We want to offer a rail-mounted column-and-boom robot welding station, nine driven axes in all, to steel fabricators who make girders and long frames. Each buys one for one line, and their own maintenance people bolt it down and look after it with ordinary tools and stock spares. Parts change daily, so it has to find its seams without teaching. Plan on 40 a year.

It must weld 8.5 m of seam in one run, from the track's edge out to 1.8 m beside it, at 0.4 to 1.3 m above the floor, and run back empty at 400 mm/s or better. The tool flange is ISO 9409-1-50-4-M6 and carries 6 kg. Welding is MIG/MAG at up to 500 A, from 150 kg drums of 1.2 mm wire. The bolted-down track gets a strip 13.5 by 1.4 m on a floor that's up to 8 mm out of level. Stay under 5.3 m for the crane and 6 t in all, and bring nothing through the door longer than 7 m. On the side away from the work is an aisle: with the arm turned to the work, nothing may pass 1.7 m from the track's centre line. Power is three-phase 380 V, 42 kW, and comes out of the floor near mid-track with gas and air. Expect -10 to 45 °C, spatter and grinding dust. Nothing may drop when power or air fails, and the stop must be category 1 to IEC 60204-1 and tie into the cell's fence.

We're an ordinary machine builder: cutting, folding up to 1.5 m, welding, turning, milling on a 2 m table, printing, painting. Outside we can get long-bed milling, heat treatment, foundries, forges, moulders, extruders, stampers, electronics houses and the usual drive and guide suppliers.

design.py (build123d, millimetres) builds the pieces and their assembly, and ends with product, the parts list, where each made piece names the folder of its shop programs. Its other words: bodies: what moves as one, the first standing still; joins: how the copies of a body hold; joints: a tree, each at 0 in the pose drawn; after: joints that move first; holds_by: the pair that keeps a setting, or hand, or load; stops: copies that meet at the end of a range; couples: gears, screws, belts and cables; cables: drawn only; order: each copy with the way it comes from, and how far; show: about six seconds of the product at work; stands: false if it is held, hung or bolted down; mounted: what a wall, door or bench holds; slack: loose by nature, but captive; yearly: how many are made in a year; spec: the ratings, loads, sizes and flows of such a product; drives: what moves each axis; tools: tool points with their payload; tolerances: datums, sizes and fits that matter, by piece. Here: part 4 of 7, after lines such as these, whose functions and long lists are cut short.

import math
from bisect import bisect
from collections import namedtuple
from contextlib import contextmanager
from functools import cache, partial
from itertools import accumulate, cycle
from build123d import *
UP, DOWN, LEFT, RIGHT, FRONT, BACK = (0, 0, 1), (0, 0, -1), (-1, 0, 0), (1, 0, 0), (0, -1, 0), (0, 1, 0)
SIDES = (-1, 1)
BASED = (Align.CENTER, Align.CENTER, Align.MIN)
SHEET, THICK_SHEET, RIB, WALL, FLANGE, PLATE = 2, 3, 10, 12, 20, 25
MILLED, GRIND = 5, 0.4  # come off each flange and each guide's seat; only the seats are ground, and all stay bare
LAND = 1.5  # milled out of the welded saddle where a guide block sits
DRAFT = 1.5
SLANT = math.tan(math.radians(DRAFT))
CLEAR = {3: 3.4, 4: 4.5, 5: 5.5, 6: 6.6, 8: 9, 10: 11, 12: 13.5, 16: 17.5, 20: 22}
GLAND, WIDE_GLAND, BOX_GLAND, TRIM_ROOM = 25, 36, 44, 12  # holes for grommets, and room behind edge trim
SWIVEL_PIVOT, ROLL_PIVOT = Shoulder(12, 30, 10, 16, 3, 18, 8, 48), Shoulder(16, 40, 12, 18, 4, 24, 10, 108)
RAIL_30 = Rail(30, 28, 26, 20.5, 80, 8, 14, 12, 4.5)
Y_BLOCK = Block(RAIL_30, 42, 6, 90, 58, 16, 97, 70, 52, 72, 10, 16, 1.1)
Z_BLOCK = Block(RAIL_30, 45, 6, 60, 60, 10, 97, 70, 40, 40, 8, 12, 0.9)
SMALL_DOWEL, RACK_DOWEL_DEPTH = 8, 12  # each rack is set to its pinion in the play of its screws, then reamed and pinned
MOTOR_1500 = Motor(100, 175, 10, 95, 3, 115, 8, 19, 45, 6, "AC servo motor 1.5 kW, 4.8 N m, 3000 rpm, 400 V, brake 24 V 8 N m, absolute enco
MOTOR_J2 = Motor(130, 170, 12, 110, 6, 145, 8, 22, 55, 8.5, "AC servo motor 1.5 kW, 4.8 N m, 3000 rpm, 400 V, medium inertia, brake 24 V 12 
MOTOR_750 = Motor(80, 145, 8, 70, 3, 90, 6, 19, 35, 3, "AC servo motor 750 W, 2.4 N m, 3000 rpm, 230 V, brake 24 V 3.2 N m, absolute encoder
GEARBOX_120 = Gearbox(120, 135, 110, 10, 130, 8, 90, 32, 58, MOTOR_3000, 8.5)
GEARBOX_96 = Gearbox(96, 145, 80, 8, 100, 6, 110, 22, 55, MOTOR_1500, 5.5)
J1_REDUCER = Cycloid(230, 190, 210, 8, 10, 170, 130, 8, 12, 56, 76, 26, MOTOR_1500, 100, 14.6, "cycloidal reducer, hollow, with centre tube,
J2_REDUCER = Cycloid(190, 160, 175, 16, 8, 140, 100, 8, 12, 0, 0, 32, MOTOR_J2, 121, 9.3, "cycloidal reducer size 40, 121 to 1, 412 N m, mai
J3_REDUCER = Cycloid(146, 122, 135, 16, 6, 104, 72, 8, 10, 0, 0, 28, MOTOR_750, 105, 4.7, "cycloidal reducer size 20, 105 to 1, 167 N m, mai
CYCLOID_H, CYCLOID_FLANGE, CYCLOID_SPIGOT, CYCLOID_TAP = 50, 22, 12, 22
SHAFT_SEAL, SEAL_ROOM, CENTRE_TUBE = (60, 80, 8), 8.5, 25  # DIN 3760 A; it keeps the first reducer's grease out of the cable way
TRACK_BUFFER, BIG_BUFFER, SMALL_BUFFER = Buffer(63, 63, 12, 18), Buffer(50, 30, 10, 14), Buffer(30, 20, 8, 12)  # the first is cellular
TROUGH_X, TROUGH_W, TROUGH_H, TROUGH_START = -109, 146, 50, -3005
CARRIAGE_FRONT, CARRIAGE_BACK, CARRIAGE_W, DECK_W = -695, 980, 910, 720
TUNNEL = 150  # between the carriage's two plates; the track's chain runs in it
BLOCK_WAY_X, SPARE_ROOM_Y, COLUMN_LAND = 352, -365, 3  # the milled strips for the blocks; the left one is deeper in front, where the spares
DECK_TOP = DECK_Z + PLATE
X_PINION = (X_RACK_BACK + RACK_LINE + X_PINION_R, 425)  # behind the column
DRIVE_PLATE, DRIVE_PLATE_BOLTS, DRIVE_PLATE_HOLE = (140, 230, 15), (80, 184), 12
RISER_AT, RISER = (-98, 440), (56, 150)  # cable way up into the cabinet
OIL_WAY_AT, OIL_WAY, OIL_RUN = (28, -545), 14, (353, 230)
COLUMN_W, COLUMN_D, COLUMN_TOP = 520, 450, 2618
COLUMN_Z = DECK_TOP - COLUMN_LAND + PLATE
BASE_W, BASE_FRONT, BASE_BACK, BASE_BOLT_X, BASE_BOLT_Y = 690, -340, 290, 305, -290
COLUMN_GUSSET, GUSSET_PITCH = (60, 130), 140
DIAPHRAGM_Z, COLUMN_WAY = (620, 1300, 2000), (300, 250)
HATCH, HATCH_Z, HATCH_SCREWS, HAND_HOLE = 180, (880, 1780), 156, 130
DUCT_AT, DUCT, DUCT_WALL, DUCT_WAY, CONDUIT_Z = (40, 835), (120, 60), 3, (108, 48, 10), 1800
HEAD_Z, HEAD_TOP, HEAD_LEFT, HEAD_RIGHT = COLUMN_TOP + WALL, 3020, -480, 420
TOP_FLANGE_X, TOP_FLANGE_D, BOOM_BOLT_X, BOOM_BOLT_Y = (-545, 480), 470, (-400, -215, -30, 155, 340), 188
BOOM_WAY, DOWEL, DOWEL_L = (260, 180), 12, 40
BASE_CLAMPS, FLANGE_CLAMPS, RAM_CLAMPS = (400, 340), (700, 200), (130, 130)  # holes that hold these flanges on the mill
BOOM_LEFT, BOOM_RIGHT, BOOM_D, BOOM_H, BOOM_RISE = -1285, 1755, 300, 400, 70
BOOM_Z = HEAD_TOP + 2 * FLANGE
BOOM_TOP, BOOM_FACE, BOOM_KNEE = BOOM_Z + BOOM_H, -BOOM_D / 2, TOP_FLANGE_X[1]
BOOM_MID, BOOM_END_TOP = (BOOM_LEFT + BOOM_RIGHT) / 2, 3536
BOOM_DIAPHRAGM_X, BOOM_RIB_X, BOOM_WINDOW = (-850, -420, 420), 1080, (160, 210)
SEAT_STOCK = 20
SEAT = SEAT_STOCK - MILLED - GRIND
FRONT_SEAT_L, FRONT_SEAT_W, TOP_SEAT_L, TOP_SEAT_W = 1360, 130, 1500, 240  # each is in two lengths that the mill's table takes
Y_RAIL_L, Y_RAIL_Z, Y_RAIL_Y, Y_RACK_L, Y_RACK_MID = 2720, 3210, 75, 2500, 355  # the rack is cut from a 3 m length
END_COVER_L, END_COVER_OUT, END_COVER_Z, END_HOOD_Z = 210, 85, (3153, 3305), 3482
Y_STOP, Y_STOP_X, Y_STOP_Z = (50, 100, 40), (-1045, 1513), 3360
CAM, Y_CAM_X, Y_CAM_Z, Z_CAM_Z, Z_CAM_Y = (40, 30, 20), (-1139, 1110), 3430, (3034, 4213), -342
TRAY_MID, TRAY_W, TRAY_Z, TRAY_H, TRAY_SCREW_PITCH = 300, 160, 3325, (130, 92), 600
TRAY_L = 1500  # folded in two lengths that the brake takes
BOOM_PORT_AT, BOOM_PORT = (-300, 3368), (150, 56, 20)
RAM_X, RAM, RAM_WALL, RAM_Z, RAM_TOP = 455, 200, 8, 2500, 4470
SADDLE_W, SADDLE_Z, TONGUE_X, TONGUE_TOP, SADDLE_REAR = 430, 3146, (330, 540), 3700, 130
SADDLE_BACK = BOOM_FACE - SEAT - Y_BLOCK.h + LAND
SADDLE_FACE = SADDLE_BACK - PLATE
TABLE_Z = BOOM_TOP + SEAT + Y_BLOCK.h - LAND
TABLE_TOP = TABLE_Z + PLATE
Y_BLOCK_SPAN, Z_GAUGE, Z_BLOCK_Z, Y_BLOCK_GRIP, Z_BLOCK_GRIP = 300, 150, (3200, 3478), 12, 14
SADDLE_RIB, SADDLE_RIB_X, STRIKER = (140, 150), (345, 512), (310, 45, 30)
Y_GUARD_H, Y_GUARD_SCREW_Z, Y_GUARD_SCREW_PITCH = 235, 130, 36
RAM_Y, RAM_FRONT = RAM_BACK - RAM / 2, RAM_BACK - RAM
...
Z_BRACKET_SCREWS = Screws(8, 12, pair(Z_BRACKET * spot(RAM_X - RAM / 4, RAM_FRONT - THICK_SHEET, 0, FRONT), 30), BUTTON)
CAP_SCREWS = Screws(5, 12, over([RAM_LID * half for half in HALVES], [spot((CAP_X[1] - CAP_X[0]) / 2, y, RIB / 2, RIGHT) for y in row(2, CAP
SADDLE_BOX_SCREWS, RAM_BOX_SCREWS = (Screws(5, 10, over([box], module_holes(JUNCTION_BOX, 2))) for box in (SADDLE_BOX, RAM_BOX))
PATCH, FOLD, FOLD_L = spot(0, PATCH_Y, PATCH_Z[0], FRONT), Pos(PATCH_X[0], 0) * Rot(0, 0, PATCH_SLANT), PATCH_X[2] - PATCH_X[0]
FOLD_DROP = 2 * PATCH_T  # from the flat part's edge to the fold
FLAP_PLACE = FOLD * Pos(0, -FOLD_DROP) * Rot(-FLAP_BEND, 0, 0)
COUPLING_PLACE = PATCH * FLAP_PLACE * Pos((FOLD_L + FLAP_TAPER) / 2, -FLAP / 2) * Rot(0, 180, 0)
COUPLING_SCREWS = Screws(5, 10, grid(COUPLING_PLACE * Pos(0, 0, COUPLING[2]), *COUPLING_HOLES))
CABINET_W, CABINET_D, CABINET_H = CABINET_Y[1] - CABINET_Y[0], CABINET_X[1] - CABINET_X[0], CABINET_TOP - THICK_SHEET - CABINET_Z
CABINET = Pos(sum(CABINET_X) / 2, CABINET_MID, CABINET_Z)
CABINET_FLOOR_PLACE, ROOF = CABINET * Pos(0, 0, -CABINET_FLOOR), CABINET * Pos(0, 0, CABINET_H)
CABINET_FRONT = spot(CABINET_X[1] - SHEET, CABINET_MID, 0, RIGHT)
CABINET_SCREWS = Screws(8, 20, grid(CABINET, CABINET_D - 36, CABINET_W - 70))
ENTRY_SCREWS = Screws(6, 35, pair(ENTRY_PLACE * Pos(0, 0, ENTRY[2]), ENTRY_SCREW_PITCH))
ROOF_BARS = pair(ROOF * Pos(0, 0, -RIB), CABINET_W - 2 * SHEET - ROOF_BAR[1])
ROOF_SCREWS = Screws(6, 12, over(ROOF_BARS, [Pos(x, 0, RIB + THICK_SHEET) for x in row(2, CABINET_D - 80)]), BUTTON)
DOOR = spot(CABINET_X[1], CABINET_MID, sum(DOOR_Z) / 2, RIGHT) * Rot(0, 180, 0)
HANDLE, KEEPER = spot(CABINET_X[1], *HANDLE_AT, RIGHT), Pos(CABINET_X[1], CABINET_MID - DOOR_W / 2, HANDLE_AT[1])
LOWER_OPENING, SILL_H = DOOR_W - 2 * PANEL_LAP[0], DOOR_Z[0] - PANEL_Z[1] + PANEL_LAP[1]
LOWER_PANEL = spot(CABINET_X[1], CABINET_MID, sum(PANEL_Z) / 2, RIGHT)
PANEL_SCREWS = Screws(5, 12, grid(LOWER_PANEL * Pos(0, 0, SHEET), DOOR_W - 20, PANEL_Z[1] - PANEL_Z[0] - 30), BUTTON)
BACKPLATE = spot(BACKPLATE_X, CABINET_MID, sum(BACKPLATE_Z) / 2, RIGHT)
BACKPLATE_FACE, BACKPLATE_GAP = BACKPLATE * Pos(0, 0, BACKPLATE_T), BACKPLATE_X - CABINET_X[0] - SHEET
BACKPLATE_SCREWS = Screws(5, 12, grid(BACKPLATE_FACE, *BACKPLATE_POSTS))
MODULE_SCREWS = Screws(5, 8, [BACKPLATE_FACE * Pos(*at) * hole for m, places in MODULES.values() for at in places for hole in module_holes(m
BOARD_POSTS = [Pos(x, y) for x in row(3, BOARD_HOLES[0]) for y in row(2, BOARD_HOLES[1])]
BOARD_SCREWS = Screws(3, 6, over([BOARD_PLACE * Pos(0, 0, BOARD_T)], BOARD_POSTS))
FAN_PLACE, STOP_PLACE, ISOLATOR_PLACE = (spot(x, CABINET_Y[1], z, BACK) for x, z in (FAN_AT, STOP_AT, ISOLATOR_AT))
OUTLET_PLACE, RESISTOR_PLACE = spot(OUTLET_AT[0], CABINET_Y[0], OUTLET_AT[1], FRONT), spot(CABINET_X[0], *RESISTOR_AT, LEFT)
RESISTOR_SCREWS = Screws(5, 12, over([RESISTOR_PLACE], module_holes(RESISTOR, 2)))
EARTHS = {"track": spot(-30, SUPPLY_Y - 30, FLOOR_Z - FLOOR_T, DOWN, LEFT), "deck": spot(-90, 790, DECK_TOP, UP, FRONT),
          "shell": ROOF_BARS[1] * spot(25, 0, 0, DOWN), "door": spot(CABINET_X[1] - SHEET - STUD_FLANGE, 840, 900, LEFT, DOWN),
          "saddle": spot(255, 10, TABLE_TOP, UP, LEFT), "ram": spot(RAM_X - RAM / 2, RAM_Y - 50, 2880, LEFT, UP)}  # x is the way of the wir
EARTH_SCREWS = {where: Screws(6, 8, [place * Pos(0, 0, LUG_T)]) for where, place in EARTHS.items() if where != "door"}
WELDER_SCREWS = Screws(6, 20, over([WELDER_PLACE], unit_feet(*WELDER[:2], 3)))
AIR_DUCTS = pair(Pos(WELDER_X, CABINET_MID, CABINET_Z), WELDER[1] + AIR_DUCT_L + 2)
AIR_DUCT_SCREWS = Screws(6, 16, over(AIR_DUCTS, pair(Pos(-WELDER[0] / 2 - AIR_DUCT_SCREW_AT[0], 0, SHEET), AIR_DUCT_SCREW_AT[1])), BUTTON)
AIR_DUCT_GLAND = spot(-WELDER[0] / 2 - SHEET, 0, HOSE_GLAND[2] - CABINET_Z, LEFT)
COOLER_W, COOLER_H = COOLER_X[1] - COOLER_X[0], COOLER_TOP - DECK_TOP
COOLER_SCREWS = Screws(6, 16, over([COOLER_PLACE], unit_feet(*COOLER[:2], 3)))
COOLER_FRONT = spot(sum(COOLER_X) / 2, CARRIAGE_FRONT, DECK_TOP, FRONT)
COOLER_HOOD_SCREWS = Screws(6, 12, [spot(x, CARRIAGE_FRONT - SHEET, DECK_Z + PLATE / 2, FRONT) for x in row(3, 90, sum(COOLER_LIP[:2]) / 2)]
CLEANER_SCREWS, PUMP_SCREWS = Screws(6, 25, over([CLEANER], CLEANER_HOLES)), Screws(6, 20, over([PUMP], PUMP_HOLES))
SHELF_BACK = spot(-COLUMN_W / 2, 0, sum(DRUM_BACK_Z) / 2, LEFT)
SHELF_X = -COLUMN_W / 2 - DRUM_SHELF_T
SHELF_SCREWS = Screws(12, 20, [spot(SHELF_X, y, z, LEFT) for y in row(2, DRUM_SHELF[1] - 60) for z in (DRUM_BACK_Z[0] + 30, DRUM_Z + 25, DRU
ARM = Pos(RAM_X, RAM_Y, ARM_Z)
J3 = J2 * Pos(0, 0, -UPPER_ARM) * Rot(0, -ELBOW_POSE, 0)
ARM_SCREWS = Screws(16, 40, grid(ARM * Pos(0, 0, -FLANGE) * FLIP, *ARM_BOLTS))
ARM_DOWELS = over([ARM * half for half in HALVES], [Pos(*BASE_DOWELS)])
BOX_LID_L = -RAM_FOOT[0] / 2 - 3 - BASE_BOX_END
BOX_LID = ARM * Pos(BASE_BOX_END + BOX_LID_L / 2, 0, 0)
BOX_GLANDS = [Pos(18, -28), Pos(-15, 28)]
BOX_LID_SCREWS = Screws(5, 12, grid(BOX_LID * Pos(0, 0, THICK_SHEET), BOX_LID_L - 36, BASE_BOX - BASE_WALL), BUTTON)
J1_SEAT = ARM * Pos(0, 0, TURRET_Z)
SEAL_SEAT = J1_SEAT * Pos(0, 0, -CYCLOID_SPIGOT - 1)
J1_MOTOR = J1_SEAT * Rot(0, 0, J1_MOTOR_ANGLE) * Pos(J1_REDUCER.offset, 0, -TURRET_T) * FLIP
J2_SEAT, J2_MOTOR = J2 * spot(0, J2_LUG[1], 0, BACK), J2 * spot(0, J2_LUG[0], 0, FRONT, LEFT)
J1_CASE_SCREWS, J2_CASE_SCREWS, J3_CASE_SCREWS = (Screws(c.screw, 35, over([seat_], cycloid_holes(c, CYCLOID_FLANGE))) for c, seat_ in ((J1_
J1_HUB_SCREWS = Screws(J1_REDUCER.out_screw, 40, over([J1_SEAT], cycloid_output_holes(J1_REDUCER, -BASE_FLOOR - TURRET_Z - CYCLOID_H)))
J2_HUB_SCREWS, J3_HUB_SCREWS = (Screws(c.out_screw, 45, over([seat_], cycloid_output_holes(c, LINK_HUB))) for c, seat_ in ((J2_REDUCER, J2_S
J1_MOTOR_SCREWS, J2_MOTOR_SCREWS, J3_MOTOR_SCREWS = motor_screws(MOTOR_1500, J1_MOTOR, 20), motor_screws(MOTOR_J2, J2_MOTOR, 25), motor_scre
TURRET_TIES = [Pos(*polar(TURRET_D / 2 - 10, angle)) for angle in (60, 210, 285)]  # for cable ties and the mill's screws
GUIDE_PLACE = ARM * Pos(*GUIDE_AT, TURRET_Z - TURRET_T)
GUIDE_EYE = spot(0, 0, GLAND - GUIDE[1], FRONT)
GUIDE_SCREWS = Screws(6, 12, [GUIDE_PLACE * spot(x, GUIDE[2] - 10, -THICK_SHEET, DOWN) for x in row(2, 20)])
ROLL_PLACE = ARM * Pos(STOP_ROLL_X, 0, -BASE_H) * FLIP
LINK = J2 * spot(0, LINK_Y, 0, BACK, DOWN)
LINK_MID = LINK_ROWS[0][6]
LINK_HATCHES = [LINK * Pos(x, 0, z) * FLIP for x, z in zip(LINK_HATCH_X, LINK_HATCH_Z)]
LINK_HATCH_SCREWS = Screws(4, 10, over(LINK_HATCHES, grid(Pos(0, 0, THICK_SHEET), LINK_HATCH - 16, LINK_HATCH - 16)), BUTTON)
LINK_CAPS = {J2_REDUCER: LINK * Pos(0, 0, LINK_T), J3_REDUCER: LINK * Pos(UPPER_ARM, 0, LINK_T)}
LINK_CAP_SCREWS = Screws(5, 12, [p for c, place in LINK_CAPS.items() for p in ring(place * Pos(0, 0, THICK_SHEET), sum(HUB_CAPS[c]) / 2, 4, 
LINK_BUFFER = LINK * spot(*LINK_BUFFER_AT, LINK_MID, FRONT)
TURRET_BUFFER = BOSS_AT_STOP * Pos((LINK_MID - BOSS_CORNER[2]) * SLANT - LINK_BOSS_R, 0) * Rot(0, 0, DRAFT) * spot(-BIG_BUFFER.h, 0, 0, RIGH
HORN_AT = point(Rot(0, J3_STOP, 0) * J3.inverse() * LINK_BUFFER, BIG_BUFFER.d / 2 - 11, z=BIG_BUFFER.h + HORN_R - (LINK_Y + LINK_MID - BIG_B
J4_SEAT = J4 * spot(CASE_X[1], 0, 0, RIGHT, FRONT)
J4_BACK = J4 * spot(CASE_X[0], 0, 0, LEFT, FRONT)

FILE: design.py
# ======== Carriage ========
def make_carriage_plate(side):
    """One on each side of the chain's tunnel."""
    with BuildPart() as plate:
        with BuildSketch():
            panel(*sorted((side * CARRIAGE_W / 2, TROUGH_X + side * TUNNEL / 2)), CARRIAGE_FRONT, CARRIAGE_BACK, 15)
            if side < 0:
                window(*X_PINION, GEARBOX_120.frame + 8, GEARBOX_120.frame + 8, 12)
        extrude(amount=PLATE)
        block(*sorted((side * BLOCK_WAY_X, side * CARRIAGE_W)), CARRIAGE_FRONT, CARRIAGE_BACK, 0, MILLED + GRIND, Mode.SUBTRACT)
        clearance(plate, CARRIAGE, X_BLOCK_SCREWS)
        if side < 0:
            extrude(oblong(-CARRIAGE_W, -BLOCK_WAY_X, 2 * CARRIAGE_FRONT, SPARE_ROOM_Y, 8), amount=MILLED + GRIND + LAND, mode=Mode.SUBTRACT)
            bore(DRIVE_PLATE_HOLE, 0, PLATE, grid(Pos(*X_PINION), *DRIVE_PLATE_BOLTS))  # the pinion's backlash is set in their play
            dowelled(CARRIAGE, DRIVE_PLATE_DOWELS, SMALL_DOWEL)
        else:
            bore(OIL_WAY, 0, PLATE, [Pos(*OIL_WAY_AT)])
            blind(plate, CARRIAGE, SWITCH_SCREWS["X switch"])
    return plate.part


def make_deck():
    with BuildPart() as deck:
        with BuildSketch():
            panel(-DECK_W / 2, DECK_W / 2, CARRIAGE_FRONT, CARRIAGE_BACK, 15)
            panel(-DECK_W, X_PINION[0] + 70, *row(2, DRIVE_PLATE_BOLTS[1] + 36, X_PINION[1]), 15, Mode.SUBTRACT)
            window(*RISER_AT, *RISER, 20)
        extrude(amount=PLATE)
        block(-DECK_W, DECK_W, BASE_FRONT - COLUMN_LAND, BASE_BACK + COLUMN_LAND, PLATE - COLUMN_LAND, PLATE, Mode.SUBTRACT)
        bore(OIL_WAY, 0, PLATE, [Pos(*OIL_WAY_AT)])
        tapped(deck, DECK, COLUMN_SCREWS, CABINET_SCREWS)
        clearance(deck, DECK, X_TOW_SCREWS)
        blind(deck, DECK, WELDER_SCREWS, AIR_DUCT_SCREWS, ENTRY_SCREWS, COOLER_SCREWS, COOLER_HOOD_SCREWS, CLEANER_SCREWS, PUMP_SCREWS, EARTH_SCREWS["deck"])
        dowelled(DECK, COLUMN_DOWELS)
    return deck.part


def make_drive_plate():
    with BuildPart() as plate:
        bar(*DRIVE_PLATE, 10)
        seat(GEARBOX_120.spigot, DRIVE_PLATE[2], Pos(0, 0, DRIVE_PLATE[2]))
        tapped(plate, X_DRIVE, X_GEARBOX_SCREWS, DRIVE_PLATE_SCREWS)
        dowelled(X_DRIVE, DRIVE_PLATE_DOWELS, SMALL_DOWEL)
    return plate.part


# ======== Column and head ========
def make_column_base():
    with BuildPart() as base:
        with BuildSketch():
            panel(-BASE_W / 2, BASE_W / 2, BASE_FRONT, BASE_BACK, 15)
            window(0, 0, *COLUMN_WAY, 50)
        extrude(amount=PLATE)
        bore(CLEAR[10], 0, PLATE, grid(HERE, *BASE_CLAMPS))
        clearance(base, COLUMN_BASE, COLUMN_SCREWS)
        dowelled(COLUMN_BASE, COLUMN_DOWELS)
    return base.part


def make_column_wall(way):
    width = COLUMN_W if way in (FRONT, BACK) else COLUMN_D - 2 * WALL
    with BuildPart() as wall:
        extrude(oblong(-width / 2, width / 2, 0, COLUMN_H), amount=WALL)
        if way == RIGHT:
            bore(HAND_HOLE, 0, WALL, [Pos(0, z - COLUMN_Z) for z in HATCH_Z])
            tapped(wall, WALLS[way], HATCH_BOLTS)
        if way == LEFT:
            bore(GLAND, -WALL, 0, [WALLS[way].inverse() * place for place in (BOOSTER_PLACE, AIR_GLAND)])
            tapped(wall, WALLS[way], SHELF_SCREWS, BOOSTER_SCREWS, REGULATOR_SCREWS)
        if way == BACK:
            opening(WALLS[way], DUCT_PLACE, *DUCT_WAY)
    return wall.part


def make_column_diaphragm():
    return diaphragm(COLUMN_W - 2 * WALL, COLUMN_D - 2 * WALL, COLUMN_WAY)


def make_column_cap():
    return diaphragm(COLUMN_W, COLUMN_D, COLUMN_WAY, WALL)

def make_column_gusset():
    return gusset(*COLUMN_GUSSET, WALL)


def make_hatch():
    with BuildPart() as hatch:
        bar(HATCH, HATCH, THICK_SHEET, 15)
        clearance(hatch, HATCHES[0], HATCH_BOLTS)
    return hatch.part


def make_duct():
    with BuildPart() as duct:
        extrude(box_section(*DUCT, DUCT_WALL), amount=DUCT_L)
    return duct.part


def make_head_cheek():
    with BuildPart() as cheek:
        extrude(cornered((-COLUMN_W / 2, 0), (COLUMN_W / 2, 0), (HEAD_RIGHT, HEAD_TOP - HEAD_Z), (HEAD_LEFT, HEAD_TOP - HEAD_Z)), amount=WALL)
    return cheek.part


def make_head_side(side):
    flare = math.radians(HEAD_FLARES[side])
    with BuildPart() as plate:
        extrude(oblong(WALL - COLUMN_D / 2, COLUMN_D / 2 - WALL, 0, math.floor((HEAD_TOP - HEAD_Z) / math.cos(flare) - WALL * math.tan(flare))), amount=WALL)
    return plate.part


def make_flange(upper):
    """The head's flange, or the boom's foot that lies on it."""
    frame = BOOM_FOOT if upper else TOP_FLANGE
    with BuildPart() as plate:
        with BuildSketch():
            panel(*TOP_FLANGE_X, -TOP_FLANGE_D / 2, TOP_FLANGE_D / 2, 12)
            window(0, 0, *BOOM_WAY, 50)
        extrude(amount=FLANGE)
        bore(CLEAR[10], 0, FLANGE, grid(HERE, *FLANGE_CLAMPS))
        (clearance if upper else tapped)(plate, frame, BOOM_SCREWS)
        dowelled(frame, BOOM_DOWELS)
    return plate.part


# ======== Boom ========
def make_boom_web(front):
    left, right = BOOM_LEFT + RIB, BOOM_RIGHT - RIB
    with BuildPart() as web:
        extrude(cornered((left, 0), (BOOM_KNEE, 0), (right, BOOM_RISE), (right, BOOM_H), (left, BOOM_H)), amount=RIB)
        if front:
            tapped(web, FRONT_WEB, Y_STOP_SCREWS, Y_CAM_SCREWS, END_COVER_SCREWS)
        else:
            opening(BACK_WEB, PORT, *behind_trim(*BOOM_PORT))
            bore(HAND_HOLE, -RIB, 0, [BACK_WEB.inverse() * HATCHES[-1]])
            tapped(web, BACK_WEB, TRAY_SCREWS, HATCH_BOLTS)
    return web.part


def make_boom_top():
    return plain(BOOM_L, BOOM_INSIDE, RIB)


def make_boom_slope():
    return plain(SLOPE_L, BOOM_INSIDE, RIB)


def make_boom_diaphragm():
    return diaphragm(BOOM_INSIDE, BOOM_H - 2 * RIB, BOOM_WINDOW)


def make_boom_rib():
    return diaphragm(BOOM_INSIDE, BOOM_RIB_H, BOOM_WINDOW)


def make_soffit():
    with BuildPart() as soffit:
        with BuildSketch():
            panel(BOOM_LEFT + RIB, BOOM_KNEE, BOOM_FACE + RIB, -BOOM_FACE - RIB)
            window(0, 0, *BOOM_WAY, 50)
        extrude(amount=RIB)
    return soffit.part


def make_boom_end(rise):
    top, out, (low, high) = BOOM_END_TOP - BOOM_Z, BOOM_FACE - END_COVER_OUT, (z - BOOM_Z for z in END_COVER_Z)
    with BuildPart() as plate:
        extrude(cornered((BOOM_FACE, rise), (-BOOM_FACE, rise), (-BOOM_FACE, top), (BOOM_FACE, top), (BOOM_FACE, high), (out, high), (out, low), (BOOM_FACE, low), r=5), amount=RIB)
        blind(plate, BOOM_ENDS[bool(rise)], END_HOOD_SCREWS)
    return plate.part


def make_boom_lug():
    with BuildPart() as lug:
        with BuildSketch():
            panel(-20, 20, -30, 0)
            fillet(vertices().group_by(Axis.Y)[0], 10)
        extrude(amount=RIB)
        bore(12, 0, RIB, [Pos(0, -16)])
    return lug.part


def make_front_seat():
    """Its shoulder lies under the rail."""
    with BuildPart() as strip:
        shouldered(FRONT_SEAT_L, FRONT_SEAT_W, SEAT, RAIL_30.w / 2)
        tapped(strip, FRONT_SEATS[0], Y_RAIL_SCREWS)
    return strip.part


def make_top_seat(side):
    with BuildPart() as strip:
        shouldered(TOP_SEAT_L, TOP_SEAT_W, SEAT, Y_RAIL_Y + RAIL_30.w / 2)
        tapped(strip, TOP_SEATS[side], Y_RAIL_SCREWS, Y_RACK_SCREWS)
        dowelled(TOP_SEATS[side], Y_RACK_DOWELS, SMALL_DOWEL)
    return strip.part


def make_stop_block():
    with BuildPart() as stop:
        bar(*Y_STOP)
        clearance(stop, Y_STOPS[0], Y_STOP_SCREWS)
        blind(stop, Y_STOPS[0], Screws(SMALL_BUFFER.thread, SMALL_BUFFER.stud, Y_BUFFERS))
    return stop.part


def make_cam():
    with BuildPart() as cam:
        bar(*CAM)
        clearance(cam, Y_CAMS[0], Y_CAM_SCREWS)
    return cam.part


def make_end_cover():
    out, low = -END_COVER_OUT, END_COVER_Z[0] - END_COVER_Z[1]
    with BuildPart() as cover:
        extrude(Plane.YZ * folded([(-SHEET, 30), (-SHEET, 0), (out, 0), (out, low), (MILLED - SEAT_STOCK - 1, low)], SHEET), amount=(END_COVER_L - RIB) / 2, both=True)
        clearance(cover, END_COVERS[0], END_COVER_SCREWS)
    return cover.part


def make_end_hood():
    w, low = BOOM_D / 2 + SHEET + 0.5, END_HOOD_Z - BOOM_END_TOP
    with BuildPart() as hood:
        extrude(Plane.YZ * folded([(w, low), (w, SHEET), (-w, SHEET), (-w, low)], SHEET), amount=END_COVER_L / 2, both=True)
        clearance(hood, END_HOODS[0], END_HOOD_SCREWS)
    return hood.part


def make_tray(fed=False):
    with BuildPart() as tray:
        extrude(Plane.YZ * folded([(0, TRAY_H[0]), (0, 0), (TRAY_W, 0), (TRAY_W, TRAY_H[1])], SHEET), amount=TRAY_L / 2, both=True)
        slots(meeting(tray, TRAY_SCREWS, TRAYS[0]), 12, CLEAR[6], 5)
        if fed:
            opening(TRAYS[0], PORT, *BOOM_PORT)
            clearance(tray, TRAYS[0], Y_ANCHOR_SCREWS)
    return tray.part


# ======== Saddle ========
def make_saddle_plate():
    w, shoulder, top, (left, right) = SADDLE_W / 2, TABLE_TOP - SADDLE_Z, TONGUE_TOP - SADDLE_Z, (x - RAM_X for x in TONGUE_X)
    with BuildPart() as plate:
        extrude(cornered((-w, 0), (w, 0), (w, shoulder), (right, shoulder), (right, top), (left, top), (left, shoulder), (-w, shoulder), r=10), amount=PLATE)
        seat(GEARBOX_120.spigot, PLATE, SADDLE.inverse() * Z_GEARBOX)
        lands(SADDLE, Y_BLOCK, FRONT_BLOCKS)
        lands(SADDLE, Z_BLOCK, Z_BLOCKS)
        clearance(plate, SADDLE, FRONT_BLOCK_SCREWS, Z_BLOCK_SCREWS, sunk=PLATE)
        clearance(plate, SADDLE, HANGER_SCREWS)
        tapped(plate, SADDLE, Z_GEARBOX_SCREWS)
        blind(plate, SADDLE, SADDLE_STOP_SCREWS, *SWITCH_SCREWS.values())
    return plate.part


def make_saddle_table():
    with BuildPart() as table:
        with BuildSketch():
            panel(-SADDLE_W / 2, SADDLE_W / 2, SADDLE_BACK, SADDLE_REAR)
            fillet(vertices().group_by(Axis.Y)[-1], 6)
        extrude(amount=PLATE)
        seat(GEARBOX_96.spigot, PLATE, TABLE.inverse() * Y_GEARBOX)
        lands(TABLE, Y_BLOCK, TOP_BLOCKS)
        clearance(table, TABLE, TOP_BLOCK_SCREWS)
        blind(table, TABLE, Y_GEARBOX_SCREWS, Y_DRIVER_SCREWS, SADDLE_BOX_SCREWS, EARTH_SCREWS["saddle"])
    return table.part


def make_saddle_rib():
    """A ratchet reaches the gearbox's lower screws through its window."""
    with BuildPart() as rib:
        add(gusset(*SADDLE_RIB))
        opening(HERE, Pos(*RIB_WINDOW[:2]), *RIB_WINDOW[2:], 10)
    return rib.part


def make_y_guard():
    """Keeps spatter off the cross-travel gearbox and motor; it is open at the back."""
    half = MOTOR_1500.frame / 2 + SHEET
    with BuildPart() as guard:
        extrude(Pos(0, 0, 1) * folded([(half, half + 0.5), (-half, half + 0.5), (-half, -half - 0.5), (half, -half - 0.5)], SHEET), amount=Y_GUARD_H - 1)
        clearance(guard, Y_GEARBOX, Y_GUARD_SCREWS)
    return guard.part


def make_z_anchor():
    """Holds the black chain's fixed end."""
    with BuildPart() as anchor:
        bar(*CHAIN_ANCHOR, 5)
        clearance(anchor, Z_ANCHOR, Z_ANCHOR_SCREWS)
    return anchor.part


def make_top_stop():
    """One on the ram carries the buffer, and one on the saddle meets it."""
    with BuildPart() as stop:
        bar(*TOP_STOP)
        clearance(stop, RAM_STOP, RAM_STOP_SCREWS, sunk=TOP_STOP_SINK)
        blind(stop, RAM_STOP, Screws(SMALL_BUFFER.thread, SMALL_BUFFER.stud, [TOP_BUFFER]))
    return stop.part


def make_striker():
    return plain(STRIKER[0], STRIKER[2], STRIKER[1])


def make_lock_lug():
    """One on the saddle and one on the ram; a chain between them carries the ram while its motor is off."""
    reach, height = LOCK_LUG
    with BuildPart() as lug:
        with BuildSketch():
            panel(0, reach, -height / 2, height / 2)
            fillet(vertices().group_by(Axis.X)[-1], 15)
        extrude(amount=RIB / 2, both=True)
        bore(LOCK_HOLE[1], -RIB, RIB, [Pos(LOCK_HOLE[0], 0)])
    return lug.part


def make_hanger():
    """Reaches round the ram from the saddle; the cylinder goes into its fork from the front."""
    (left, neck), root, w, d, slot = (x - CYLINDER_AT[0] for x in HANGER_X), SADDLE_FACE - CYLINDER_AT[1], HANGER_HEAD / 2, CYLINDER / 2, CYLINDER / 2 + 2
    with BuildPart() as hanger:
        with BuildSketch():
            Polygon((left, root), (left, -d), (-slot, -d), (-slot, slot), (slot, slot), (slot, -d), (w, -d), (w, slot + HANGER_BRIDGE), (neck, slot + HANGER_BRIDGE), (neck, root), align=None)
            fillet(vertices().filter_by(lambda v: v.Y < root), 5)
        extrude(amount=HANGER_T)
        blind(hanger, HANGER, CYLINDER_SCREWS, HANGER_SCREWS)
    return hanger.part


def make_stay():
    with BuildPart() as stay:
        bar(*STAY)
        bore(CLEAR[8], 0, STAY[2], [Pos(STAY[0] / 2 - 11, y) for y in row(4, STAY_HOLE_PITCH)])
        blind(stay, STAY_PLACE, TOP_BRACKET_SCREWS)
    return stay.part


def make_top_bracket():
    """Drops over the cylinder's rear cap, and leaves it free in length."""
    with BuildPart() as bracket:
        with BuildSketch():
            panel(*row(2, TOP_BRACKET[0]), -CYLINDER / 2 - 14, STAY_BACK + 5, 16)
            window(0, 0, CYLINDER + 0.8, CYLINDER + 0.8, 8)
        extrude(amount=TOP_BRACKET[1])
        clearance(bracket, TOP_BRACKET_PLACE, TOP_BRACKET_SCREWS)
    return bracket.part


def make_y_driver():
    """Takes the boom's chain along with the saddle."""
    (left, right), low, reach = (Y_BOW[0] - Y_CHAIN.moving, RAM_X - SADDLE_W / 2 + 85), TABLE_Z - point(Y_DRIVER)[2], Y_BOW[1] + Y_CHAIN.w / 2 + 8 - SADDLE_REAR
    zone, heel = fold_radius(THICK_SHEET) + THICK_SHEET, RAM_X - SADDLE_W / 2
    with BuildPart() as driver:
        extrude(cornered((left, -zone), (left, -35), (heel, -60), (heel, low), (right, low), (right, -zone)), amount=THICK_SHEET)
        extrude(Plane.YZ.offset(left) * folded([(-zone - 1, THICK_SHEET), (0, THICK_SHEET), (0, THICK_SHEET - reach)][::-1], THICK_SHEET), amount=right - left)
        clearance(driver, Y_DRIVER, Y_DRIVER_SCREWS, Y_CHAIN_SCREWS)
    return driver.part


# ======== Ram ========
def make_ram_tube():
    with BuildPart() as tube:
        extrude(box_section(RAM, RAM, RAM_WALL), amount=RAM_TOP - RAM_Z)
        tapped(tube, RAM_TUBE, Z_CAM_SCREWS, Z_BRACKET_SCREWS, RAM_BOX_SCREWS, EARTH_SCREWS["ram"])
        clearance(tube, RAM_TUBE, DROP_STOP_SCREWS)
    return tube.part


def make_stop_backing():
    with BuildPart() as backing:
        bar(*STOP_BACKING)
        tapped(backing, BACKING, DROP_STOP_SCREWS)
    return backing.part


def make_z_seat():
    """The right rail lies against its shoulder."""
    with BuildPart() as strip:
        shouldered(RAM_TOP - Z_SEAT_BOTTOM, Z_SEAT_W, SEAT, (RAIL_30.w - Z_GAUGE) / 2)
        tapped(strip, Z_SEAT, Z_RAIL_SCREWS, Z_RACK_SCREWS, RAM_STOP_SCREWS)
        dowelled(Z_SEAT, Z_RACK_DOWELS, SMALL_DOWEL)
    return strip.part


def make_ram_foot():
    with BuildPart() as foot:
        bar(*RAM_FOOT, FLANGE, 12)
        bore(60, 0, FLANGE)
        bore(CLEAR[10], 0, FLANGE, grid(HERE, *RAM_CLAMPS))
        tapped(foot, RAM_BASE, ARM_SCREWS)
        dowelled(RAM_BASE, ARM_DOWELS)
    return foot.part


def make_ram_rib(size):
    return gusset(*size)


def make_ram_lid():
    with BuildPart() as lid:
        bar(CAP_X[1] - CAP_X[0] - 2 * SHEET, CAP_Y[1] - CAP_Y[0] - 2 * SHEET - 2, RIB, 6)
        blind(lid, RAM_LID, CAP_SCREWS)
    return lid.part


def cap_corners(inset=0):
    d, (low, top) = (CAP_Y[1] - CAP_Y[0]) / 2 - inset, (z - RAM_TOP for z in CAP_Z)
    return [(d, 2), (d, top - inset), (-d, top - inset), (-d, low)]


def make_cap_wrap():
    with BuildPart() as wrap:
        extrude(Plane.YZ * folded(cap_corners(), SHEET, CAP_R - SHEET), amount=(CAP_X[1] - CAP_X[0]) / 2 - SHEET, both=True)
    return wrap.part


def make_cap_cheek():
    (d, _), *corners, (_, low) = cap_corners()
    with BuildPart() as cheek:
        with BuildSketch():
            Polygon((-d, low), (d, low), *corners, align=None)
            fillet(vertices().group_by(Axis.Y)[-1], CAP_R)
        extrude(amount=SHEET)
        bore(CLEAR[5], 0, SHEET, [Pos(y, RIB / 2) for y in row(2, CAP_SCREW_PITCH)])
    return cheek.part


def make_rod_bracket():
    with BuildPart() as bracket:
        with BuildSketch():
            panel(-30, 30, -25, RAM_FRONT - CYLINDER_AT[1])
            fillet(vertices().group_by(Axis.Y)[0], 10)
            with Locations((0, -20)):
                SlotCenterToCenter(40, CLEAR[16], rotation=90, mode=Mode.SUBTRACT)
        extrude(amount=FLANGE)
    return bracket.part


def make_drop_stop():
    with BuildPart() as stop:
        bar(*DROP_STOP)
        clearance(stop, DROP_STOP_PLACE, DROP_STOP_SCREWS)
        blind(stop, DROP_STOP_PLACE, Screws(SMALL_BUFFER.thread, SMALL_BUFFER.stud, [DROP_BUFFER]))
    return stop.part


def make_z_bracket():
    """Holds the black chain's moving end."""
    left, right, y = Z_BOW[0] - Z_CHAIN.w / 2 - 6, RAM_X - RAM / 4 + 30, point(Z_CHAIN_SCREWS.places[0])[1]
    knee = RAM_X - RAM / 2 - 15
    with BuildPart() as bracket:
        extrude(folded([(left, y - THICK_SHEET), (knee, y - THICK_SHEET), (knee, RAM_FRONT - THICK_SHEET), (right, RAM_FRONT - THICK_SHEET)], THICK_SHEET), amount=30, both=True)
        clearance(bracket, Z_BRACKET, Z_BRACKET_SCREWS, Z_CHAIN_SCREWS)
    return bracket.part


def make_swivel_lug():
    with BuildPart() as lug:
        with BuildSketch():
            panel(-25, 25, -25, RAM_FRONT - SWIVEL_AT[1])
            fillet(vertices().group_by(Axis.Y)[0], 15)
        extrude(amount=SWIVEL_LUG_T)
        bore(SWIVEL_BUSH[0], 0, SWIVEL_LUG_T)
    return lug.part


def make_swivel_arm():
    with BuildPart() as arm:
        extrude(pear(16, 11, SWIVEL_L), amount=SWIVEL_T)
        bore(SWIVEL_PIVOT.thread, 0, SWIVEL_T)
        bore(10, 0, SWIVEL_T, [Pos(SWIVEL_EYE, 0)])
    return arm.part


def make_connector_plate():
    (out, step, _), edge, (low, knee, waist, root, top) = PATCH_X, RAM_X - RAM / 2, (z - PATCH_Z[0] for z in PATCH_Z)
    down, forward = polar(FLAP, FLAP_BEND)
    with BuildPart() as plate:
        extrude(cornered((out, low), (edge, (edge - out) * math.tan(math.radians(PATCH_SLANT))), (edge, root), (step + 30, top), (step, top), (step, waist), (out, knee)), amount=PATCH_T)
        add(FOLD * extrude(Plane.YZ * folded([(-FOLD_DROP - down, forward), (-FOLD_DROP, 0), (0, 0)], PATCH_T), amount=FOLD_L, dir=RIGHT, mode=Mode.PRIVATE))
        extrude(FLAP_PLACE * cornered((0, -FOLD_DROP), (0, -FLAP), (FLAP_TAPER, -FLAP)), amount=PATCH_T, mode=Mode.SUBTRACT)
        opening(PATCH, COUPLING_PLACE, *PATCH_WINDOW, 8, 2 * PATCH_T)
        tapped(plate, PATCH, COUPLING_SCREWS)
    return plate.part


# ======== Cabinet and equipment ========
def make_cabinet_floor():
    with BuildPart() as floor:
        bar(CABINET_D, CABINET_W, CABINET_FLOOR, 4)
        opening(CABINET_FLOOR_PLACE, RISER_PLACE, *RISER, 20)
        opening(CABINET_FLOOR_PLACE, EARTHS["deck"] * Pos(20, 0), 80, 30, 10)
        opening(CABINET_FLOOR_PLACE, Pos(*point(X_TOW_SCREWS.places[1])) * Pos(0, -5), 14, 28, 6)
        clearance(floor, CABINET_FLOOR_PLACE, CABINET_SCREWS, WELDER_SCREWS, AIR_DUCT_SCREWS, ENTRY_SCREWS)
    return floor.part

def make_cabinet_shell():
    d, w, back = CABINET_D / 2, CABINET_W / 2, CABINET.inverse()
    with BuildPart() as shell:
        extrude(folded([(d - SHEET, w), (-d, w), (-d, -w), (d - SHEET, -w)], SHEET), amount=CABINET_H)
        opening(CABINET, DUCT_PLACE, *DUCT_WAY, 100)
        for place in (FAN_PLACE, OUTLET_PLACE):
            extrude(back * place * oblong(*row(2, GRILLE_HOLE), *row(2, GRILLE_HOLE)), amount=-SHEET, mode=Mode.SUBTRACT)
        slots([back * spot(x, y, z, BACK) for x in row(2, VENT_PITCH[0], WELDER_X) for y in CABINET_Y for z in row(VENT_ROWS, VENT_PITCH[1], VENT_Z)], *VENT, 5)
        bore(22.3, -5, 0, [back * STOP_PLACE, back * ISOLATOR_PLACE])
        bore(GLAND, -5, 0, [back * spot(*at, LEFT) for at in GLANDS])
        clearance(shell, CABINET, RESISTOR_SCREWS)
        bore(CLEAR[5], -BACKPLATE_T - BACKPLATE_GAP - 5, 0, [back * place for place in BACKPLATE_SCREWS.places])
    return shell.part


def make_air_duct():
    """Stands on the cabinet's floor, between one end of the welder and the slots in the wall."""
    w, h = WELDER[0] / 2, AIR_DUCT_H
    with BuildPart() as duct:
        extrude(Plane.XZ * folded([(-w - AIR_DUCT_FOOT, 0), (-w, 0), (-w, h), (w, h), (w, 0)], SHEET), amount=AIR_DUCT_L / 2, both=True)
        bore(GLAND, -SHEET, 0, [AIR_DUCT_GLAND])
        clearance(duct, AIR_DUCTS[0], AIR_DUCT_SCREWS)
    return duct.part


def make_cabinet_frame():
    with BuildPart() as frame:
        with BuildSketch():
            panel(-CABINET_W / 2, CABINET_W / 2, CABINET_Z, CABINET_Z + CABINET_H)
            panel(-DOOR_W / 2, DOOR_W / 2, *DOOR_Z, 3, Mode.SUBTRACT)
            panel(-LOWER_OPENING / 2, LOWER_OPENING / 2, PANEL_Z[0] + PANEL_LAP[1], DOOR_Z[1] - DOOR_W, 6, Mode.SUBTRACT)
        extrude(amount=SHEET)
        clearance(frame, CABINET_FRONT, PANEL_SCREWS)
    return frame.part


def make_door():
    zone = fold_radius(SHEET) + SHEET
    w, h = DOOR_W / 2 - DOOR_GAP - zone, (DOOR_Z[1] - DOOR_Z[0]) / 2 - DOOR_GAP - zone
    corners = [(-w, -h), (w, -h), (w, h), (-w, h)]
    with BuildPart() as door:
        extrude(cornered(*corners), amount=SHEET)
        for a, b in zip(corners, corners[1:] + corners[:1]):
            way = (Vector(b) - Vector(a)).normalized() * SHEET
            flange(Vector(a) + way, Vector(b) - way, DOOR_RIM, SHEET)
        bore(22.3, -5, 0, [DOOR.inverse() * HANDLE])
    return door.part


def make_keeper():
    """The door's rim closes on its front, and the latch's tongue turns behind it."""
    with BuildPart() as keeper:
        extrude(folded([(-SHEET, -5), (-DOOR_RIM, -5), (-DOOR_RIM, 14)], THICK_SHEET), amount=30, both=True)
    return keeper.part


def make_sill():
    """Comes off with the lower panel, and lets the welder out."""
    return plain(LOWER_OPENING - 2, SILL_H, SHEET, 2)


def make_lower_panel():
    with BuildPart() as cover:
        bar(DOOR_W, PANEL_Z[1] - PANEL_Z[0], SHEET, 4)
        clearance(cover, LOWER_PANEL, PANEL_SCREWS)
    return cover.part


def make_roof():
    with BuildPart() as roof:
        bar(CABINET_D, CABINET_W, THICK_SHEET, 4)
        clearance(roof, ROOF, ROOF_SCREWS)
    return roof.part


def make_roof_bar():
    with BuildPart() as strip:
        bar(*ROOF_BAR, RIB)
        tapped(strip, ROOF_BARS[1], ROOF_SCREWS, EARTH_SCREWS["shell"])
    return strip.part


def make_backplate():
    with BuildPart() as plate:
        bar(BACKPLATE_W, BACKPLATE_Z[1] - BACKPLATE_Z[0], BACKPLATE_T, 5)
        clearance(plate, BACKPLATE, BACKPLATE_SCREWS)
        tapped(plate, BACKPLATE, MODULE_SCREWS)
        bore(3, -20, 0, [BACKPLATE.inverse() * place for place in BOARD_SCREWS.places])
    return plate.part


def make_brake_board():
    with BuildPart() as board:
        bar(*BOARD, BOARD_T)
        bore(3.2, 0, BOARD_T, BOARD_POSTS)
    return board.part


def make_cooler_hood():
    w = COOLER_W / 2
    with BuildPart() as hood:
        extrude(Plane.XZ * folded([(w, 0), (w, COOLER_H), (-w, COOLER_H), (-w, 0)], SHEET, COOLER_BEND), amount=COOLER_D / 2, both=True)
    return hood.part


def make_cooler_front():
    left, right = (x - sum(COOLER_X) / 2 for x in COOLER_LIP[:2])
    with BuildPart() as front:
        with BuildSketch():
            panel(-COOLER_W / 2, COOLER_W / 2, 0, COOLER_H)
            fillet(vertices().group_by(Axis.Y)[-1], COOLER_BEND + SHEET)
            panel(left, right, COOLER_LIP[2] - DECK_TOP, 10, 4)
            with Locations(*[(x, z) for x in row(2, LOUVRE_PITCH[0]) for z in row(3, LOUVRE_PITCH[1], COOLER_H / 2 + 8)]):
                RectangleRounded(*LOUVRE, 4, mode=Mode.SUBTRACT)
        extrude(amount=SHEET)
        clearance(front, COOLER_FRONT, COOLER_HOOD_SCREWS)
    return front.part


def make_shelf_back():
    with BuildPart() as plate:
        bar(DRUM_SHELF[1], DRUM_BACK_Z[1] - DRUM_BACK_Z[0], DRUM_SHELF_T, 20)
        clearance(plate, SHELF_BACK, SHELF_SCREWS)
    return plate.part


def make_drum_shelf():
    """With a lipped wall at its end and a tab on each side for the drum's strap."""
    zone, (tab, height), middle = fold_radius(DRUM_SHELF_T) + DRUM_SHELF_T, DRUM_TAB, DRUM_X - SHELF_X
    end, w, lip = -DRUM_SHELF[0], DRUM_SHELF[1] / 2, polar(DRUM_LIP[0], 90 + DRUM_LIP[1])
    with BuildPart() as shelf:
        extrude(Plane.XZ * folded([(end + lip[0], DRUM_WALL + lip[1]), (end, DRUM_WALL), (end, 0), (0, 0)], DRUM_SHELF_T), amount=w, both=True)
        for s in SIDES:
            flange((middle + s * tab / 2, s * w), (middle - s * tab / 2, s * w), height, DRUM_SHELF_T)
        fillet(shelf.edges().filter_by(Axis.Y).filter_by(lambda edge: edge.length < zone).group_by(Axis.Z)[-1], DRUM_TAB_R)
        slots([spot(middle, s * (w + zone), height - 22, FRONT) for s in SIDES], 70, 10, 10)
        slots([place * Rot(0, 0, 90) for place in grid(Pos(middle, 0), tab + DRUM_RELIEF, 2 * w)], 2 * DRUM_RELIEF, DRUM_RELIEF, 10)
    return shelf.part


def make_shelf_brace():
    base, height = DRUM_BRACE
    with BuildPart() as brace:
        extrude(cornered((0, 0), (base, 0), (base, 6), (12, height), (0, height)), amount=RIB / 2, both=True)
        extrude(cornered((18, 16), (base - 75, 16), (18, height - 24), r=10), amount=RIB, both=True, mode=Mode.SUBTRACT)
    return brace.part


# ======== Arm ========
ACROSS = Plane.XZ  # the parting of the castings that are drawn along y; a height above it lies toward -y


def roofed(low, high, reach=150):
    """What lies between two levels, with draft on both faces from the parting at y = 0; about x it is turned on its side."""
    rise = reach * SLANT
    return cornered((0, low - rise), (reach, low), (reach, high), (0, high + rise), (-reach, high), (-reach, low))


@cache
def base_casting(cored=True):
    top, (w, d), r, inside = Plane.XY.offset(STOCK), RAM_FOOT, BASE_D / 2, BASE_BOX / 2 - BASE_WALL
    with BuildPart() as casting:
        drafted(oblong(-w / 2, w / 2, -d / 2, d / 2, 14), top, -FLANGE - STOCK - 2)
        drafted(disc(BASE_D), top, -BASE_H - STOCK)
        drafted(oblong(BASE_BOX_END - 2, -r / 2, -BASE_BOX / 2 - 2, BASE_BOX / 2 + 2, 14), top, -BASE_H - STOCK)
        drafted(disc(BASE_SKIRT), Plane.XY.offset(-BASE_H), BASE_H + TURRET_Z + CYCLOID_H - PILOT - STOCK, mode=Mode.SUBTRACT)
        if cored:
            drafted(disc(BASE_WELL), top, -BASE_FLOOR, mode=Mode.SUBTRACT)
            drafted(oblong(BASE_BOX_END + BASE_WALL, -r / 2, -inside, inside, 12), top, -BASE_FLOOR, mode=Mode.SUBTRACT)
            drafted(oblong(BASE_BOX_END + BASE_WALL + 2, -r - 2, 2 - inside, inside - 2, 12), top, BASE_WALL - BASE_H - STOCK, mode=Mode.SUBTRACT)
            drafted(disc(J1_REDUCER.bore + 4), top, -BASE_H, mode=Mode.SUBTRACT)
        blend(casting, 3, 200)
    return casting.part


def make_arm_base():
    hub = ARM.inverse() * J1_SEAT * Pos(0, 0, CYCLOID_H) * FLIP
    with BuildPart() as base:
        add(base_casting())
        bore(600, 0, STOCK)
        bore(J1_REDUCER.body + 10, PILOT, PILOT + STOCK + 1, [hub])
        seat(J1_REDUCER.out, PILOT, hub * Pos(0, 0, PILOT))
        clearance(base, ARM, ARM_SCREWS, J1_HUB_SCREWS, sunk=STOCK + 1)
        blind(base, ARM, BOX_LID_SCREWS)
        dowelled(ARM, ARM_DOWELS)
        bore(CLEAR[8], -BASE_H, 0, BASE_DRAINS)
        bore(ROLL_PIVOT.thread, -ROLL_PIVOT.reach, 0, [ARM.inverse() * ROLL_PLACE])
        zero_holes(ARM, "base")
    return base.part


def make_box_lid():
    with BuildPart() as lid:
        bar(BOX_LID_L, BASE_BOX, THICK_SHEET, 10)
        bore(BOX_GLAND, 0, THICK_SHEET, BOX_GLANDS)
        clearance(lid, BOX_LID, BOX_LID_SCREWS)
    return lid.part


@cache
def skirt_body(inset=0):
    with BuildPart() as body:
        loft([Pos(0, 0, z) * pear(SKIRT_R - inset, SKIRT_NOSE_R - inset, x - SKIRT_NOSE_R) for x, z in SKIRT_NOSE])
    return body.part


@cache
def turret_casting():
    low, shoulder = TURRET_Z - TURRET_T, Plane((SHOULDER_OUT, 0, -SHOULDER_DOWN), x_dir=RIGHT, z_dir=FRONT)
    x, y, z = point(ARM.inverse() * TURRET_BUFFER)
    with BuildPart() as open_side:
        add(skirt_body(SKIRT_WALL))
        block(-300, 300, 0, 300, -400, 0)
        with Locations(Pos(0, 0, SKIRT_MID) * Rot(0, SKIRT_SLOPE[0], 0) * Rot(-SKIRT_SLOPE[1], 0, 0) * FLIP):
            Box(600, 600, 300, align=BASED)
        drafted(oblong(J2_WEB_X, 280, -380, -100, 5), ACROSS, J2_WEB / 2, -J2_WEB / 2, mode=Mode.SUBTRACT)
    with BuildPart() as casting:
        rod(TURRET_D, low - 10, TURRET_Z + 10)
        extrude(Plane.YZ * roofed(low - 1, TURRET_Z + STOCK / 2, TURRET_D / 2 + 1), amount=TURRET_D, both=True, mode=Mode.INTERSECT)
        add(skirt_body() - open_side.part)
        blend(casting, 3, 140)
        drafted(disc(2 * J2_LUG_R), shoulder, -J2_LUG[0] - 1, -STOCK - J2_LUG[1])
        blend(casting, 3, 120)
        drafted(oblong(*J1_LUG[:2], low + 3, TURRET_Z - 5, 5), ACROSS, J1_LUG[2] / 2, -J1_LUG[2] / 2)
        drafted(oblong(x + y * SLANT - J2_LEDGE, x + y * SLANT, z - BIG_BUFFER.d / 2 + 3, low + 10, 3), ACROSS, -y - BIG_BUFFER.d / 2 + 3)  # carries the buffer
        drafted(oblong(*SKIRT_PAD[:2], low - SKIRT_PAD[2], low + 10, 6), ACROSS.offset(SKIRT_R - 8), SKIRT_PAD[3] - SKIRT_R + 8)
        drafted(oblong(*row(2, J2_PAD), *row(2, J2_PAD), 9), shoulder, STOCK - J2_LUG[0])
        cored_hole(MOTOR_J2.spigot - 12, shoulder, 30, -30)
    return casting.part


def make_turret():
    back = ARM.inverse()
    with BuildPart() as turret:
        add(turret_casting())
        bore(2 * TURRET_D, TURRET_Z, 0)
        seat(J1_REDUCER.body, CYCLOID_SPIGOT + 1, back * J1_SEAT, 1)
        seat(SHAFT_SEAL[1], SEAL_ROOM, back * SEAL_SEAT)
        bore(SHAFT_SEAL[0] + 2, -CENTRE_TUBE - 2, 0, [back * J1_SEAT])
        bore(TURRET_HOLE, -TURRET_T - 10, 0, [back * J1_SEAT])
        bore(CLEAR[8], TURRET_Z - TURRET_T - 10, TURRET_Z, TURRET_TIES)
        bore(J1_MOTOR_FACE, 0, 10, [back * J1_MOTOR])
        sealed_seat(MOTOR_1500.spigot, MOTOR_1500.step + 1, back * J1_MOTOR)
        bore(J1_REDUCER.gear + 4, -TURRET_T, 0, [back * J1_MOTOR])
        extrude(back * GUIDE_PLACE * oblong(*GUIDE_PAD), amount=-10, mode=Mode.SUBTRACT)
        bore(2 * J2_LUG_R + 2, 0, STOCK, [back * J2_SEAT])
        extrude(back * J2_MOTOR * oblong(*row(2, J2_PAD + 2), *row(2, J2_PAD + 2), 10), amount=STOCK, mode=Mode.SUBTRACT)
        seat(J2_REDUCER.body, CYCLOID_SPIGOT + 1, back * J2_SEAT, 1)
        sealed_seat(MOTOR_J2.spigot, J2_LUG[1] - J2_LUG[0], back * J2_MOTOR)
        blind(turret, ARM, J1_CASE_SCREWS, J1_MOTOR_SCREWS, J2_CASE_SCREWS, J2_MOTOR_SCREWS, GUIDE_SCREWS)
        tapped(turret, ARM, Screws(BIG_BUFFER.thread, BIG_BUFFER.stud, [TURRET_BUFFER]))
        grease_ports(ARM, "J1")
        grease_ports(ARM, "J2")
        zero_holes(ARM, "turret")
    return turret.part


def make_guide():
    """The wire conduit passes through its eye."""
    with BuildPart() as guide:
        extrude(Plane.YZ * folded([(GUIDE[2], 0), (0, 0), (0, -GUIDE[1])], THICK_SHEET), amount=GUIDE[0] / 2, both=True)
        bore(GLAND, -5, 5, [GUIDE_EYE])
        clearance(guide, GUIDE_PLACE, GUIDE_SCREWS)
    return guide.part


@cache
def link_room():
    with BuildPart() as room:
        add(flowing(LINK_ROOM, 30, 30, "dome"))
        for x, z in zip(LINK_HATCH_X, LINK_HATCH_Z):
            rod(LINK_WINDOW, z - STOCK, LINK_MID, [Pos(x, 0)])
    return room.part


def hub_pocket(c):
    """The core of the pocket for a hub's screws, with its print."""
    with BuildPart() as pocket:
        drafted(disc(HUB_CAPS[c][1] + 3), Plane.XY.offset(LINK_T + STOCK), LINK_HUB - LINK_T, 20)
        fillet(pocket.edges().sort_by(Axis.Z)[0], 3)
    return pocket.part


@cache
def link_pattern(cored=True):
    parting = Plane.XY.offset(LINK_MID)
    with BuildPart() as pattern:
        add(flowing(LINK_ROWS, -LINK_ROWS[0][0], LINK_ROWS[-1][0] - UPPER_ARM, "barrel"))
        for c, x in ((J2_REDUCER, 0), (J3_REDUCER, UPPER_ARM)):
            drafted(disc(c.out + 18, x), parting, -LINK_MID - LINK_RIM - STOCK)
            drafted(disc(HUB_CAPS[c][0] + 2, x), parting, LINK_T + STOCK - LINK_MID)
            if cored:
                add(Pos(x, 0) * hub_pocket(c), mode=Mode.SUBTRACT)
            drafted(disc(c.out_circle - 28, x), Plane.XY.offset(-LINK_RIM - STOCK), LINK_RIM + STOCK + LINK_RELIEF, mode=Mode.SUBTRACT)
        for x, z in zip(LINK_HATCH_X, LINK_HATCH_Z):
            drafted(oblong(*row(2, LINK_BOSS, x), *row(2, LINK_BOSS), LINK_BOSS_R), parting, z - STOCK - LINK_MID)
        drafted(oblong(*row(2, BIG_BUFFER.d + 8, LINK_BUFFER_AT[0]), LINK_BUFFER_AT[1], -30, 5), parting, *row(2, BIG_BUFFER.d))
        for x, y in LINK_PADS:
            drafted(oblong(*row(2, 24, x), *sorted((y / 2, y)), 8), parting, 14, -14)
    return pattern.part


def make_upper_arm():
    back = LINK.inverse()
    with BuildPart() as link:
        add(link_pattern())
        add(link_room(), mode=Mode.SUBTRACT)
        for c, x in ((J2_REDUCER, 0), (J3_REDUCER, UPPER_ARM)):
            bore(c.out + 20, -LINK_RIM - STOCK, -LINK_RIM, [Pos(x, 0)])
            seat(c.out, LINK_RIM, Pos(x, 0, -LINK_RIM) * FLIP)
            bore(HUB_CAPS[c][0] + 4, LINK_T, LINK_T + STOCK, [Pos(x, 0)])
        for place in LINK_HATCHES:
            extrude(back * place * oblong(*row(2, LINK_BOSS), *row(2, LINK_BOSS), 10), amount=STOCK, mode=Mode.SUBTRACT)
        bore(CLEAR[8], 0, LINK_T, LINK_CLAMP_HOLES)
        block(-100, LINK_GATE[0], -50, 50, LINK_GATE[1], LINK_T, Mode.SUBTRACT)  # the gate is milled off here
        clearance(link, LINK, J2_HUB_SCREWS, J3_HUB_SCREWS, sunk=STOCK + 1)
        blind(link, LINK, LINK_CAP_SCREWS, LINK_HATCH_SCREWS)
        zero_holes(LINK, "link")
        tapped(link, LINK, Screws(BIG_BUFFER.thread, BIG_BUFFER.stud, [LINK_BUFFER]))
    return link.part


def make_hub_cap(c):
    with BuildPart() as cap:
        rod(HUB_CAPS[c][0], 0, THICK_SHEET)
        clearance(cap, LINK_CAPS[c], LINK_CAP_SCREWS)
    return cap.part


def make_link_hatch():
    with BuildPart() as hatch:
        bar(LINK_HATCH, LINK_HATCH, THICK_SHEET, 9)
        bore(WIDE_GLAND, 0, THICK_SHEET)  # for the elbow's loom
        clearance(hatch, LINK_HATCHES[0], LINK_HATCH_SCREWS)
    return hatch.part


def case_outline(inset=0):
    """The fourth axis's case from behind: round at the back, flat in front, and stepped out over the motor."""
    back, front, under, top = CASE_STEP
    with BuildSketch() as outline:
        with BuildLine():
            arc = CenterArc((0, 0), CASE_R, 90, 180 + DRAFT)
            foot = arc @ 1 + Vector(polar(CASE_SIDE - CASE_BEVEL, DRAFT))
            Polyline(arc @ 1, foot, (CASE_SIDE, foot.Y + CASE_BEVEL), (CASE_SIDE, under - 2), (front, under), (front, top - CASE_BEVEL / 2), (front - CASE_BEVEL, top), (back, top + 2), (back, CASE_R), arc @ 0)
        make_face()
        fillet(outline.vertices().filter_by(lambda v: v.X > CASE_SIDE or v.Y > top or v.X > back and v.Y < 0), 12)
        fillet(outline.vertices().sort_by_distance((CASE_SIDE, under - 2))[0], 3)
        if inset:
            offset(amount=-inset, kind=Kind.INTERSECTION)
    return outline.sketch


def case_fields(r=10):
    """Where its rear face is milled."""
    back, front, under, _ = CASE_STEP
    return [oblong(-CASE_R - 1, CASE_SIDE + 1, -CASE_R - 1, CASE_R - 1, r), oblong(back - 2, front + 2, under - 12, CASE_PAD, r)]

@cache
def elbow_casting():
    (rear, front), under, (x, z), ((near, narrow), (far, wide)) = CASE_X, CASE_R - ELBOW_OFFSET + 1, HORN_AT, J3_FLARE
    start, end = Vector(polar(J3_LUG_R - 2, 42)), Vector(CASE_FRONT - 1, z + 12)
    inward = (end - start).normalized().rotate(Axis.Z, -90) * J3_RIM
    with BuildPart() as neck:  # a rim that flares from the hub to the case, round a sunk field on each side
        drafted(cornered((0, 0), (NECK_REAR, under), (end.X, under), (end.X, end.Y), (start.X, start.Y), r=8), ACROSS, wide + 5, -wide - 5)
        with BuildSketch() as flare:
            Polygon((0, -narrow), (near, -narrow), (far, -wide), (2 * far, -wide), (2 * far, wide), (far, wide), (near, narrow), (0, narrow), align=None)
        revolve(flare.sketch, Axis.Y, mode=Mode.INTERSECT)
        for s, left, floor, share in ((1, -J3_RIM, under - J3_RIM, 1), (-1, NECK_REAR + J3_RIM, under + J3_RIM, 0.6)):
            a, b = start + inward, start + inward + (end - start) * share
            drafted(cornered((left / 2, 0), (left, floor), (b.X, floor), (b.X, b.Y), (a.X, a.Y), r=8), ACROSS.offset(s * wide), s * (J3_WEB / 2 - wide), mode=Mode.SUBTRACT)
    with BuildPart() as horn:
        drafted(Pos(x, z) * Rot(0, 0, -90) * pear(HORN_R, HORN_R - 4, HORN_FOOT), ACROSS, -HORN_Y)
        extrude(Plane.YZ * cornered((HORN_Y, z - HORN_R), (HORN_Y - 2 * HORN_FOOT, z - HORN_R - 1.5 * HORN_FOOT), (HORN_Y, z - 2 * HORN_FOOT)), amount=2 * x, mode=Mode.SUBTRACT)
    with BuildPart() as casting:
        ridge = cornered((0, 0), (2 * J3_RIM, 0), (2 * J3_RIM, CASE_STEP[3]), (0, CASE_STEP[3] + 8), (-wide - 2, CASE_R + J3_RIM), polar(CASE_R - 1, 175))
        extrude(J3.inverse() * J4_BACK * (case_outline() + ridge), amount=2 * (front - rear), both=True)
        extrude(Rot(0, 0, 90) * roofed(2 - CASE_FRONT, STOCK - 0.5 - rear, 100), amount=-2 * ELBOW_OFFSET, mode=Mode.INTERSECT)
        with BuildPart():
            rod(2 * CASE_R - 4, -20, 10, [J3.inverse() * J4_SEAT])
            extrude(Rot(0, 0, 90) * roofed(-front - STOCK, -rear, CASE_R), amount=-2 * ELBOW_OFFSET, mode=Mode.INTERSECT)
        relief = oblong(rear - 15, rear + 1 + 100 * SLANT, CASE_PAD - ELBOW_OFFSET - 1 - 100 * SLANT, 0, 4)
        for s in SIDES:
            drafted(relief, ACROSS.offset(100 * s), -100 * s, mode=Mode.SUBTRACT)
        add(neck.part)
        drafted(disc(2 * J3_LUG_R), ACROSS, STOCK - J3_LUG[0], -STOCK - J3_LUG[1])
        drafted(disc(2 * EAR_R, *EAR_AT), ACROSS, STOCK - J3_LUG[0], -J3_WEB / 2)
        cored_hole(MOTOR_750.spigot - 10, ACROSS, 30, -30)
        add(horn.part)
    return casting.part
